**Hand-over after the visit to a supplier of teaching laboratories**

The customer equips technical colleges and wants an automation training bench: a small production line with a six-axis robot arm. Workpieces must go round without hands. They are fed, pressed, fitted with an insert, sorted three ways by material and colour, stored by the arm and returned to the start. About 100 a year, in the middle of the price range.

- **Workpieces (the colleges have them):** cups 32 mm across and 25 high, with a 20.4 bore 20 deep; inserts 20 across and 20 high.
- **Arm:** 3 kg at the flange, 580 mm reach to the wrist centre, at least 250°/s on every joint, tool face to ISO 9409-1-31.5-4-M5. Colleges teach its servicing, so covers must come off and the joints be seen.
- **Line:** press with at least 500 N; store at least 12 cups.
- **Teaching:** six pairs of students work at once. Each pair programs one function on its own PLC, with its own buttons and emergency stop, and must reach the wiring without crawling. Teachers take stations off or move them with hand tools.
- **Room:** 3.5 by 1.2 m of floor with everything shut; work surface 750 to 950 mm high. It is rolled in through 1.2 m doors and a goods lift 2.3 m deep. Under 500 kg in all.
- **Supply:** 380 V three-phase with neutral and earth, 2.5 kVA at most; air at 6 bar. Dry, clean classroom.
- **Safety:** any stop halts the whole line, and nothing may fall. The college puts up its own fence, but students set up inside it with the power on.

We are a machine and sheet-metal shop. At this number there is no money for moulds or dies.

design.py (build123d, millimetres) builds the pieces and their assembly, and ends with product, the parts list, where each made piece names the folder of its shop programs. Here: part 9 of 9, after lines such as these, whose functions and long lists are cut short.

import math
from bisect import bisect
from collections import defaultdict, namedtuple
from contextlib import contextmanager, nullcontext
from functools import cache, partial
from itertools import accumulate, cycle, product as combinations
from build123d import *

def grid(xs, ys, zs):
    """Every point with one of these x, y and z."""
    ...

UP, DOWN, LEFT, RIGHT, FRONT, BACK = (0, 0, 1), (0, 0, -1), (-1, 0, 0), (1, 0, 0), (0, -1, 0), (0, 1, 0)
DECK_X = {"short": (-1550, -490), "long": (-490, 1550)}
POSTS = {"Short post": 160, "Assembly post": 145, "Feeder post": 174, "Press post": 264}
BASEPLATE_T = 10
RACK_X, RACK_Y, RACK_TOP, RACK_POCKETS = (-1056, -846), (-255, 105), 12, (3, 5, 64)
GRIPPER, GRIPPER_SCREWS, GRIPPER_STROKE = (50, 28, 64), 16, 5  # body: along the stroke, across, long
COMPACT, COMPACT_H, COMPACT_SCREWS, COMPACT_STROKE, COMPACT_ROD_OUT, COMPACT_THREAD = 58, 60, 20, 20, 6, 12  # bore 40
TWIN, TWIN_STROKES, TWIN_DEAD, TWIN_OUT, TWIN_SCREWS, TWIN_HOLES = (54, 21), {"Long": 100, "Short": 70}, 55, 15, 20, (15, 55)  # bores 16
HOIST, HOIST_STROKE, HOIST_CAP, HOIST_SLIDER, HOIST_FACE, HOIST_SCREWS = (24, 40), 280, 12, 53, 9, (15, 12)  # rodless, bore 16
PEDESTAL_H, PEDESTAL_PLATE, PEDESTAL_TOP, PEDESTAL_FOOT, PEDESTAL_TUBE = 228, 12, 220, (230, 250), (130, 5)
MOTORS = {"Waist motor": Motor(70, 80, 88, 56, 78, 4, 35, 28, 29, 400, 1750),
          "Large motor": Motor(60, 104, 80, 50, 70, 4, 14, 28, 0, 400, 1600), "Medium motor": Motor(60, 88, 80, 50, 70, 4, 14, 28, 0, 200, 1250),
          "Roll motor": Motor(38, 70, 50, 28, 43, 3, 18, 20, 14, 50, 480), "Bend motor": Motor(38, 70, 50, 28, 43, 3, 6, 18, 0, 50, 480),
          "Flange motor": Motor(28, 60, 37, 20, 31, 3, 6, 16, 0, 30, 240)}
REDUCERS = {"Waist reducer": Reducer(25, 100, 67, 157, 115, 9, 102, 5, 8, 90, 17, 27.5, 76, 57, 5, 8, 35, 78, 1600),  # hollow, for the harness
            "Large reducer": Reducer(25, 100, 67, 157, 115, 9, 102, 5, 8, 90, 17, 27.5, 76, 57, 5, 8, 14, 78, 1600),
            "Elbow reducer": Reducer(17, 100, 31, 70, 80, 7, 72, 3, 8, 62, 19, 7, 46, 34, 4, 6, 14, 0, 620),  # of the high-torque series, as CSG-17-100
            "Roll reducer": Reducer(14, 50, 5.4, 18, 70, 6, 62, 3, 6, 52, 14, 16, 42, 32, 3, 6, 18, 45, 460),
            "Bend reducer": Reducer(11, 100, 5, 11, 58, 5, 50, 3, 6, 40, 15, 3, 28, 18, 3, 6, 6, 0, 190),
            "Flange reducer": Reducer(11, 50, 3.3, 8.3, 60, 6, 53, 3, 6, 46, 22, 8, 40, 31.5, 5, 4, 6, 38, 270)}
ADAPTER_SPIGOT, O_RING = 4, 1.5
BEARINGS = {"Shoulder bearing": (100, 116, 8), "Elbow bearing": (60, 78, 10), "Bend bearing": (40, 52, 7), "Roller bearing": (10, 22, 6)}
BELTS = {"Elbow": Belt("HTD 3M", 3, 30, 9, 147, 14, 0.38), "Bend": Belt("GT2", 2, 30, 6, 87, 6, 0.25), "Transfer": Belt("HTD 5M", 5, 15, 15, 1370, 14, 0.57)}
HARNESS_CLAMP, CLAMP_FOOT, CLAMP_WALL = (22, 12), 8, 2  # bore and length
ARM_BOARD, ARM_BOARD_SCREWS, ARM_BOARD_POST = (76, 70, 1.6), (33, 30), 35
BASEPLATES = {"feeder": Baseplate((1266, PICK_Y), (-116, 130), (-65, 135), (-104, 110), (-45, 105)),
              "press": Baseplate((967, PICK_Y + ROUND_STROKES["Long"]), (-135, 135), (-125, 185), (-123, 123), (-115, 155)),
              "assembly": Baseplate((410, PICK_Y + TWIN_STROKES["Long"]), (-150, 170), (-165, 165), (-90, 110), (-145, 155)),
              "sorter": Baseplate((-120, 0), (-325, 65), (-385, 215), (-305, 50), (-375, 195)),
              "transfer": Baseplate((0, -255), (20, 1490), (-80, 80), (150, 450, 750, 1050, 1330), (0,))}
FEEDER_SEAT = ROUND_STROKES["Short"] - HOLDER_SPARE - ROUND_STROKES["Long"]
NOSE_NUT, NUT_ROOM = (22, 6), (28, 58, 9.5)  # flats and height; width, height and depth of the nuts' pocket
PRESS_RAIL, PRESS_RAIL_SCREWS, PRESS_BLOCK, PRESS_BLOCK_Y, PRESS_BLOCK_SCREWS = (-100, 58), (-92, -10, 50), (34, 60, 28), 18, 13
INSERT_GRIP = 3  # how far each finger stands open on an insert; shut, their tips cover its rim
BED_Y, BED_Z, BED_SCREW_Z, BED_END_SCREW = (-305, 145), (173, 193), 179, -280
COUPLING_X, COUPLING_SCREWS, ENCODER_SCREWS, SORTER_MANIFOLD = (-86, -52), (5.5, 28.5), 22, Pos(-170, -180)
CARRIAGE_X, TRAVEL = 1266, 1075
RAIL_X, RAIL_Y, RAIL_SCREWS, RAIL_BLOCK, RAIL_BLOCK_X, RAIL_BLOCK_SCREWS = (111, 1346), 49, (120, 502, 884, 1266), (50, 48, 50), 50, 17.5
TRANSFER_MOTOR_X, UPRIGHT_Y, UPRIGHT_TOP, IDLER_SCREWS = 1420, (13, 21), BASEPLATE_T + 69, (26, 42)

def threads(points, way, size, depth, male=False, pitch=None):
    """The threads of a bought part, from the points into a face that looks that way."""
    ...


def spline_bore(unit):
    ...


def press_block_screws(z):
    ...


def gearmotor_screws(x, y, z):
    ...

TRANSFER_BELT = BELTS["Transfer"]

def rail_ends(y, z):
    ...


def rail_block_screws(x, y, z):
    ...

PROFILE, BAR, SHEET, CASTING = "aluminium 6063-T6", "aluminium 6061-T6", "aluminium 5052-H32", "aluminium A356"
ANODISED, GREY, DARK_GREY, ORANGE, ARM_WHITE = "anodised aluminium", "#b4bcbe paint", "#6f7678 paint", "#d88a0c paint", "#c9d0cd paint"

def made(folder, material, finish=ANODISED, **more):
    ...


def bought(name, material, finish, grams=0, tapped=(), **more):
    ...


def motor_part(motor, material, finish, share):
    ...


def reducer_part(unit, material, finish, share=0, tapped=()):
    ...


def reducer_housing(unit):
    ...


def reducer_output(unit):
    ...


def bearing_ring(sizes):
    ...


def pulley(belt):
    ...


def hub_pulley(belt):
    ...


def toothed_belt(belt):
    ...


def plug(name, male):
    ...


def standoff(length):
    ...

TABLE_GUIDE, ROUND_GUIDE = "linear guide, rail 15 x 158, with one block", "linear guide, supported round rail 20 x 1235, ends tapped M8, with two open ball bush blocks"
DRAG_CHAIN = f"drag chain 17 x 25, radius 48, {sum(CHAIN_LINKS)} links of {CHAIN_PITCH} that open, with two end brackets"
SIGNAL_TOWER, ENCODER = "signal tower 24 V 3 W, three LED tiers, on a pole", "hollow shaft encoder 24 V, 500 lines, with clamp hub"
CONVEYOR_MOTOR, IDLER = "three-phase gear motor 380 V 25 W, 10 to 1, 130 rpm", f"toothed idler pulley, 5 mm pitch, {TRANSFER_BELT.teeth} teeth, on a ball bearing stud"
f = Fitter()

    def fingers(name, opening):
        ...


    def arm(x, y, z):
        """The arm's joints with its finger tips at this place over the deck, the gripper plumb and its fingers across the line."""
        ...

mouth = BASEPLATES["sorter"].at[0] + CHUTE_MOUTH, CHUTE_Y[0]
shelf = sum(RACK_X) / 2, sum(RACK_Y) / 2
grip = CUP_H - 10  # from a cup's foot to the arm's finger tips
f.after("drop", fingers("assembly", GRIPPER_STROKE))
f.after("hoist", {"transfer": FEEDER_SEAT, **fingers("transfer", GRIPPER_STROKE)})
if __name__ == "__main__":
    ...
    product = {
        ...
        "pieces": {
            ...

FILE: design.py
            "Bend motor brake": motor_part(MOTORS["Bend motor"], "steel", "zinc steel", 0.2),
            "Bend motor resolver": motor_part(MOTORS["Bend motor"], "steel", "#26384f plastic", 0.1),
            "Bend reducer housing": reducer_housing(REDUCERS["Bend reducer"]),
            "Bend reducer rollers": reducer_part(REDUCERS["Bend reducer"], "bearing steel", "ground steel"),
            "Bend reducer seal": reducer_part(REDUCERS["Bend reducer"], "rubber NBR", "black rubber"),
            "Bend reducer output": reducer_output(REDUCERS["Bend reducer"]),
            "Bend wave generator": reducer_part(REDUCERS["Bend reducer"], "alloy steel", "bright steel"),
            "Flange motor stator": motor_part(MOTORS["Flange motor"], "aluminium", "black paint", 0.5),
            "Flange motor rotor": motor_part(MOTORS["Flange motor"], "steel", "bright steel", 0.2),
            "Flange motor brake": motor_part(MOTORS["Flange motor"], "steel", "zinc steel", 0.2),
            "Flange motor resolver": motor_part(MOTORS["Flange motor"], "steel", "#26384f plastic", 0.1),
            "Flange reducer housing": reducer_housing(REDUCERS["Flange reducer"]),
            "Flange reducer rollers": reducer_part(REDUCERS["Flange reducer"], "bearing steel", "ground steel"),
            "Flange reducer seal": reducer_part(REDUCERS["Flange reducer"], "rubber NBR", "black rubber"),
            "Flange reducer output": reducer_output(REDUCERS["Flange reducer"]),
            "Flange wave generator": reducer_part(REDUCERS["Flange reducer"], "alloy steel", "bright steel"),
            "Flange O-ring": {"bought": f"ORING {spline_bore(REDUCERS['Flange reducer'])}x{O_RING}"},
            "Shoulder bearing outer ring": bearing_ring(BEARINGS["Shoulder bearing"]),
            "Shoulder bearing inner ring": bearing_ring(BEARINGS["Shoulder bearing"]),
            "Elbow bearing outer ring": bearing_ring(BEARINGS["Elbow bearing"]),
            "Elbow bearing inner ring": bearing_ring(BEARINGS["Elbow bearing"]),
            "Bend bearing outer ring": bearing_ring(BEARINGS["Bend bearing"]),
            "Bend bearing inner ring": bearing_ring(BEARINGS["Bend bearing"]),
            "Roller bearing outer ring": bearing_ring(BEARINGS["Roller bearing"]),
            "Roller bearing inner ring": bearing_ring(BEARINGS["Roller bearing"]),
            "Elbow pulley": pulley(BELTS["Elbow"]),
            "Elbow belt": toothed_belt(BELTS["Elbow"]),
            "Bend pulley": pulley(BELTS["Bend"]),
            "Bend belt": toothed_belt(BELTS["Bend"]),
            "Transfer pulley": hub_pulley(TRANSFER_BELT),
            "Transfer belt": toothed_belt(BELTS["Transfer"]),
            "Pedestal foot": made("pedestal_foot", "mild steel S235", ORANGE),
            "Pedestal column": made("pedestal_column", "mild steel S235", ORANGE),
            "Pedestal top": made("pedestal_top", "mild steel S235", ORANGE),
            "Base": made("base", CASTING, ARM_WHITE),
            "Stop buffer": bought("stop buffer 26 x 18 on a steel sleeve, for M8", "rubber NBR", "black rubber", 18),
            "Harness clamp": bought("hinged harness clamp 22, padded, with an M4 insert", "PA6", "black plastic", 6, threads([(0, 0, 0)], DOWN, 4, CLAMP_FOOT - 0.4)),
            "Connector plate": made("connector_plate", SHEET, ARM_WHITE),
            "Power plug": plug("Power plug", True),
            "Power plug nut": plug("Power plug", False),
            "Signal plug": plug("Signal plug", True),
            "Signal plug nut": plug("Signal plug", False),
            "User plug": plug("User plug", True),
            "User plug nut": plug("User plug", False),
            "Air fitting": bought("push-in bulkhead union M12 x 1, 4 mm tube", "brass", "#2f7fd0 plastic", 12, threads([(0, 0, 0)], UP, 12, 10, True)),
            "Board post": standoff(ARM_BOARD_POST),
            "Measurement board": made("measurement_board", "FR4", "green"),
            "Battery": bought("lithium backup battery pack 3.6 V with fuse and lugs", "ABS", "#2a4f9c plastic", 60),
            "Swing plate": made("swing_plate", CASTING, ARM_WHITE),
            "Turret": made("turret", CASTING, ARM_WHITE),
            "Lower arm": made("lower_arm", CASTING, ARM_WHITE),
            "Side cheek": made("side_cheek", CASTING, ARM_WHITE),
            "Arm cover": made("arm_cover", "PA12", ARM_WHITE),
            "Elbow motor plate": made("elbow_motor_plate", BAR),
            "Elbow housing": made("elbow_housing", CASTING, ARM_WHITE),
            "Housing cover": made("housing_cover", "PA12", ARM_WHITE),
            "Forearm": made("forearm", CASTING, ARM_WHITE),
            "Stop spacer": bought("steel spacer sleeve 6 x 3.2 x 4", "steel", "zinc steel"),
            "Forearm cover": made("forearm_cover", "PA12", ARM_WHITE),
            "Bend motor plate": made("bend_motor_plate", BAR),
            "Tension block": made("tension_block", BAR),
            "Wrist": made("wrist", BAR, ARM_WHITE),
            "Wrist cap": made("wrist_cap", "PA12", ARM_WHITE),
            "Wrist journal": made("wrist_journal", BAR),
            "Tool disc": made("tool_disc", BAR),
            "Tool plate": made("tool_plate", BAR),
            "White cup": bought("training workpiece: cup 32 x 25, white", "acetal (POM)", "white plastic", prop=True),
            "Black cup": bought("training workpiece: cup 32 x 25, black", "acetal (POM)", "black plastic", prop=True),
            "Insert": bought("training workpiece: insert 20 x 20", "acetal (POM)", "white plastic", prop=True),
            "Feeder baseplate": made("feeder_baseplate", BAR, ORANGE),
            "Feeder post": made("feeder_post", PROFILE),
            "Feeder table": made("feeder_table", BAR),
            "Feeder block": made("feeder_block", BAR, GREY),
            "Cylinder plate": made("cylinder_plate", BAR, GREY),
            "Nose nut": bought("nose nut M16 x 1.5 for a pencil air cylinder", "mild steel", "zinc steel", 10, threads([(0, 0, NOSE_NUT[1])], UP, 16, NOSE_NUT[1])),
            "Feeder tube": made("feeder_tube", "acrylic", "clear"),
            "Press baseplate": made("press_baseplate", BAR, ORANGE),
            "Press post": made("press_post", PROFILE),
            "Press head": made("press_head", BAR),
            "Press back": made("press_back", SHEET, GREY),
            "Punch": made("punch", "steel C45", "blackened steel"),
            "Table rail": bought(TABLE_GUIDE, "bearing steel", "ground steel"),
            "Table block": bought(TABLE_GUIDE, "bearing steel", "bright steel", 180, threads(press_block_screws(PRESS_BLOCK[2]), UP, 4, 6)),
            "Press table": made("press_table", BAR),
            "Press saddle": made("press_saddle", BAR),
            "Table cylinder stand": made("table_cylinder_stand", BAR),
            "Assembly baseplate": made("assembly_baseplate", BAR, ORANGE),
            "Assembly post": made("assembly_post", PROFILE),
            "Assembly table": made("assembly_table", BAR),
            "Nest": made("nest", BAR),
            "Pocket plate": made("pocket_plate", BAR),
            "Magazine stand": made("magazine_stand", BAR),
            "Magazine block": made("magazine_block", BAR),
            "Magazine tube": made("magazine_tube", BAR),
            "Column": made("column", PROFILE),
            "Beam": made("beam", BAR),
            "Drop plate": made("drop_plate", BAR),
            "Eye bracket": made("eye_bracket", SHEET, "black paint"),
            "Light bracket": made("light_bracket", "mild steel S235", GREY),
            "Light base": bought(SIGNAL_TOWER, "ABS", "#b5b4ac plastic", 0, threads([(0, 0, 0)], UP, 12, 12, True)),
            "Light green lens": bought(SIGNAL_TOWER, "PC", "#7fe6a0 plastic"),
            "Light top lens": bought(SIGNAL_TOWER, "PC", "#b9c6c8 plastic"),
            "Sorter baseplate": made("sorter_baseplate", BAR, ORANGE),
            "Conveyor leg": made("conveyor_leg", BAR),
            "Conveyor side": made("conveyor_side", BAR),
            "Conveyor bed": made("conveyor_bed", BAR),
            "Drive roller": made("drive_roller", BAR),
            "Idler roller": made("idler_roller", BAR),
            "Idler axle": made("idler_axle", "stainless steel 303", "stainless steel"),
            "Conveyor belt": bought("flat conveyor belt 50 x 1.5, endless, 1140 long", "rubber", "#1d2320 rubber", 0, flexible=True),
            "Motor stand": made("motor_stand", BAR),
            "Sensor bar": made("sensor_bar", BAR),
            "Motor gusset": made("motor_gusset", BAR),
            "Gearmotor case": bought(CONVEYOR_MOTOR, "aluminium", "#1b2742 paint", 1800, threads(gearmotor_screws(0, 0, 0), RIGHT, 5, 12)),
            "Gearmotor terminal box": bought(CONVEYOR_MOTOR, "ABS", "black plastic", 120),
            "Gearmotor shaft": bought(CONVEYOR_MOTOR, "steel", "bright steel"),
            "Coupling": bought("beam coupling 25 x 34, bores 10, with set screw hubs", "aluminium", "aluminium", 35, threads(grid(0, 12.5, COUPLING_SCREWS), BACK, 4, 7.5)),
            "Encoder case": bought(ENCODER, "aluminium", "black paint", 80),
            "Encoder hub": bought(ENCODER, "brass", "brass"),
            "Pusher bar": made("pusher_bar", BAR),
            "Sensor arch": made("sensor_arch", "mild steel S235", DARK_GREY),
            "Chute": made("chute", SHEET),
            "Chute end": made("chute_end", BAR),
            "Transfer base": made("transfer_base", BAR),
            "Round rail": bought(ROUND_GUIDE, "steel", "chrome", 4244, [t for p, way in rail_ends(0, 0) for t in threads([p], way, 8, 14)]),
            "Rail block": bought(ROUND_GUIDE, "aluminium", "aluminium", 200, threads(rail_block_screws(0, 0, RAIL_BLOCK[2]), UP, 6, 12)),
            "Pulley guard": made("pulley_guard", "PA12", "black plastic"),
            "Transfer motor plate": made("transfer_motor_plate", BAR),
            "Idler bracket": made("idler_bracket", PROFILE),
            "Idler stud": bought(IDLER, "steel", "zinc steel", 0, threads([(0, 0, -UPRIGHT_Y[0])], UP, 8, 8, True)),
            "Idler pulley": bought(IDLER, "aluminium", "aluminium"),
            "Carriage": made("carriage", BAR),
            "Belt clamp": made("belt_clamp", BAR),
            "Drag chain": bought(DRAG_CHAIN, "PA6", "black plastic", 250),
            "Chain end": bought(DRAG_CHAIN, "PA6", "black plastic", 10),
            "Chain trough": made("chain_trough", "steel DC01", GREY),
            "Chain bracket": made("chain_bracket", "mild steel S235", GREY),
            "Lift guide": made("lift_guide", BAR),
            "Guide bush": bought("oiled bronze bush 12 x 16 x 30", "phosphor bronze", "bronze"),
            "Guide rod": made("guide_rod", "stainless steel 303", "stainless steel"),
            "Lift plate": made("lift_plate", BAR),
            "Tower foot": made("tower_foot", BAR),
            "Tower hood": made("tower_hood", SHEET, GREY),
            "Hoist bracket": made("hoist_bracket", PROFILE),
            "Screw M3x6": {"bought": "ISO4762 M3x6"},
            "Screw M3x8": {"bought": "ISO4762 M3x8"},
            "Screw M3x10": {"bought": "ISO4762 M3x10"},
            "Screw M3x12": {"bought": "ISO4762 M3x12"},
            "Screw M3x18": {"bought": "ISO4762 M3x18"},
            "Screw M3x20": {"bought": "ISO4762 M3x20"},
            "Screw M3x25": {"bought": "ISO4762 M3x25"},
            "Screw M4x10": {"bought": "ISO4762 M4x10"},
            "Screw M4x12": {"bought": "ISO4762 M4x12"},
            "Screw M4x14": {"bought": "ISO4762 M4x14"},
            "Screw M4x18": {"bought": "ISO4762 M4x18"},
            "Screw M4x30": {"bought": "ISO4762 M4x30"},
            "Screw M4x35": {"bought": "ISO4762 M4x35"},
            "Screw M4x40": {"bought": "ISO4762 M4x40"},
            "Screw M5x10": {"bought": "ISO4762 M5x10"},
            "Screw M5x12": {"bought": "ISO4762 M5x12"},
            "Screw M5x16": {"bought": "ISO4762 M5x16"},
            "Screw M5x20": {"bought": "ISO4762 M5x20"},
            "Screw M5x30": {"bought": "ISO4762 M5x30"},
            "Screw M5x40": {"bought": "ISO4762 M5x40"},
            "Screw M5x55": {"bought": "ISO4762 M5x55"},
            "Screw M5x70": {"bought": "ISO4762 M5x70"},
            "Screw M6x16": {"bought": "ISO4762 M6x16"},
            "Screw M6x60": {"bought": "ISO4762 M6x60"},
            "Screw M8x20": {"bought": "ISO4762 M8x20"},
            "Screw M8x50": {"bought": "ISO4762 M8x50"},
            "Screw M10x16": {"bought": "ISO4762 M10x16"},
            "Screw M10x25": {"bought": "ISO4762 M10x25"},
            "Button screw M3x6": {"bought": "ISO7380 M3x6"},
            "Button screw M3x8": {"bought": "ISO7380 M3x8"},
            "Button screw M4x6": {"bought": "ISO7380 M4x6"},
            "Button screw M4x8": {"bought": "ISO7380 M4x8"},
            "Button screw M5x8": {"bought": "ISO7380 M5x8"},
            "Button screw M5x10": {"bought": "ISO7380 M5x10"},
            "Button screw M5x20": {"bought": "ISO7380 M5x20"},
            "Sunk screw M4x16": {"bought": "ISO10642 M4x16"},
            "Sunk screw M4x12": {"bought": "ISO10642 M4x12"},
            "Sunk screw M5x14": {"bought": "ISO10642 M5x14"},
            "Sunk screw M5x16": {"bought": "ISO10642 M5x16"},
            "Sunk screw M5x20": {"bought": "ISO10642 M5x20"},
            "Sunk screw M5x22": {"bought": "ISO10642 M5x22"},
            "Sunk screw M5x25": {"bought": "ISO10642 M5x25"},
            "Sunk screw M5x30": {"bought": "ISO10642 M5x30"},
            "Sunk screw M6x20": {"bought": "ISO10642 M6x20"},
            "Sunk screw M8x25": {"bought": "ISO10642 M8x25"},
            "Set screw M3x5": {"bought": "ISO4026 M3x5"},
            "Set screw M4x6": {"bought": "ISO4026 M4x6"},
            "Set screw M4x8": {"bought": "ISO4026 M4x8"},
            "Set screw M4x10": {"bought": "ISO4026 M4x10"},
            "Dowel 5x10": {"bought": "ISO2338 5x10"},
            "Dowel 6x12": {"bought": "ISO2338 6x12"},
            "Diamond pin": bought("diamond locating pin 5 x 12, hardened and ground, press-fit shank 5 r6 x 7", "bearing steel", "ground steel"),
            "Nut M5": {"bought": "ISO4032 M5"},
        },
        "bodies": f.bodies,
        "joins": f.joins,
        "joints": f.joints,
        "stops": f.stops,
        "couples": f.couples,
        "drives": f.drives,
        "tools": f.tools,
        "order": f.order,
        # Supply: 380 V, five wires, by the mains plug (16 A), leakage breaker and branch breakers. A cable is drawn as one line, whatever its cores
        #   380 V 16 A and neutral through the contactor (18 A), with a line to each: inverter (conveyor's gear motor, 0.2 A), and as 230 V the servo drive (transfer motor, 4.8 A peak).
        #   230 V 10 A from its own breaker, ahead of the contactor: the robot controller, whose six drives and brake outputs reach the arm by the black cable, and each motor by its own.
        #   24 V 6 A, first supply: six PLCs, touchscreen, boards, valves, sensors, encoder, lamps and signal tower, from PLC to PLC; from the transfer's PLC
        #   a lead goes on to the servo drive, whose brake output switches it to the transfer motor's brake (0.3 A).
        #   24 V 6 A, second supply: safety relay and, through its contacts, the contactor's coil and the service unit's dump valve.
        #   24 V from the controller, by the blue cable: the measurement board, which reads the six resolvers; its battery keeps their turns.
        # Earth: the mains lead's core has a stud of its own in the power box. Wires from the second stud bond the door, both frames and the left floor, and one from
        #   the inverter its drawer; the arm, the controller and the motors are earthed by their cables' cores.
        # Signals: each sensor, magnetic switch and manifold has a lead to its station's board; two D-sub cables go on to the board in the drawer and its PLC.
        #   Sensors and buttons land on a PLC's rear row, the inputs; valves, lamps and the signal tower on its front row, the outputs.
        #   Purple RS-485 links the PLCs; the transfer PLC's outputs send the servo drive its pulses, and the sorter PLC's tell the inverter to run, and how fast.
        #   The switch of the arm's gripper reaches the controller's inputs through the harness and the user plug.
        # Stop: all ten emergency stops lie in one hard-wired chain of two channels to the safety relay, which drops the contactor and the dump valve and opens
        #   the robot controller's stop inputs. The controller brings the arm to rest, cuts its drives by its own contactors and keeps its computer on; the brakes then close,
        #   and the lock valves hold the hoist, the lift, the punch, the assembly gripper's drop and the grippers. The arm's PLC only reads the relay's signal contact and resets it.
        "cables": f.cables,
        "show": [
            {"move": {**arm(*mouth, 330), **fingers("arm", GRIPPER_STROKE), **fingers("assembly", GRIPPER_STROKE), "slide": -100, "ejector": 70, "conveyor": 360, "pusher 1": 70, "turntable": 180}, "seconds": 0.8},
            {"move": {**arm(*mouth, BED_Z[1] + grip), "ejector": 0, "transfer": FEEDER_SEAT, "hoist": HOIST_STROKE, "lift": -COMPACT_STROKE, **fingers("transfer", GRIPPER_STROKE), "pusher 1": 0,
                      "drop": TWIN_STROKES["Short"]}, "seconds": 1},
            {"move": {**fingers("arm", 1), **fingers("assembly", INSERT_GRIP), "slide": 0, **fingers("press", GRIPPER_STROKE)}, "seconds": 0.4},
            {"move": {**arm(*mouth, 450), **fingers("transfer", 1), "drop": 0}, "seconds": 0.5},
            {"move": {"waist": 90, "roll": 90, "slide": -100, "reach": 100}, "seconds": 0.6},
            {"move": {**arm(*shelf, 330), "roll": 0, "transfer": BASEPLATES["press"].at[0] - CARRIAGE_X, "conveyor": 1080, "drop": TWIN_STROKES["Short"]}, "seconds": 0.8},
            {"move": {**arm(*shelf, BASEPLATE_T + POSTS["Short post"] + RACK_TOP - 4 + grip), "slide": 0, **fingers("assembly", GRIPPER_STROKE)}, "seconds": 0.5},
            {"move": {**fingers("arm", GRIPPER_STROKE), **fingers("press", 1), **fingers("transfer", GRIPPER_STROKE)}, "seconds": 0.2},
            {"move": {**arm(*shelf, 450), "slide": -100, "press table": -70, "drop": 0}, "seconds": 0.5},
            {"move": {"waist": 90, "shoulder": 0, "elbow": 0, "bend": 0, "transfer": -500, "hoist": 0, "lift": 0, "punch": COMPACT_STROKE, **fingers("assembly", 0)}, "seconds": 0.9},
            {"move": {"waist": 0, "flange": 0, "transfer": -1010, "swivel": 90, "punch": 0, "drop": TWIN_STROKES["Short"]}, "seconds": 1},
        ],
        "spec": {"size": [DECK_X["long"][1] - DECK_X["short"][0], None, None], "volts": 380, "watts": 2500,
                 "grams": 380000,
                 "loads": [{"on": "Pedestal top-1", "newtons": round(400e3 / PEDESTAL_H), "way": BACK},  # the arm's 400 N m in an emergency stop
                           {"on": "Press saddle-1", "newtons": 630, "way": DOWN}, {"on": "Right drawer-1", "newtons": 200, "way": DOWN}],
                 "mates": [["Flange reducer output-1", "PCD 31.5"]]},
    }
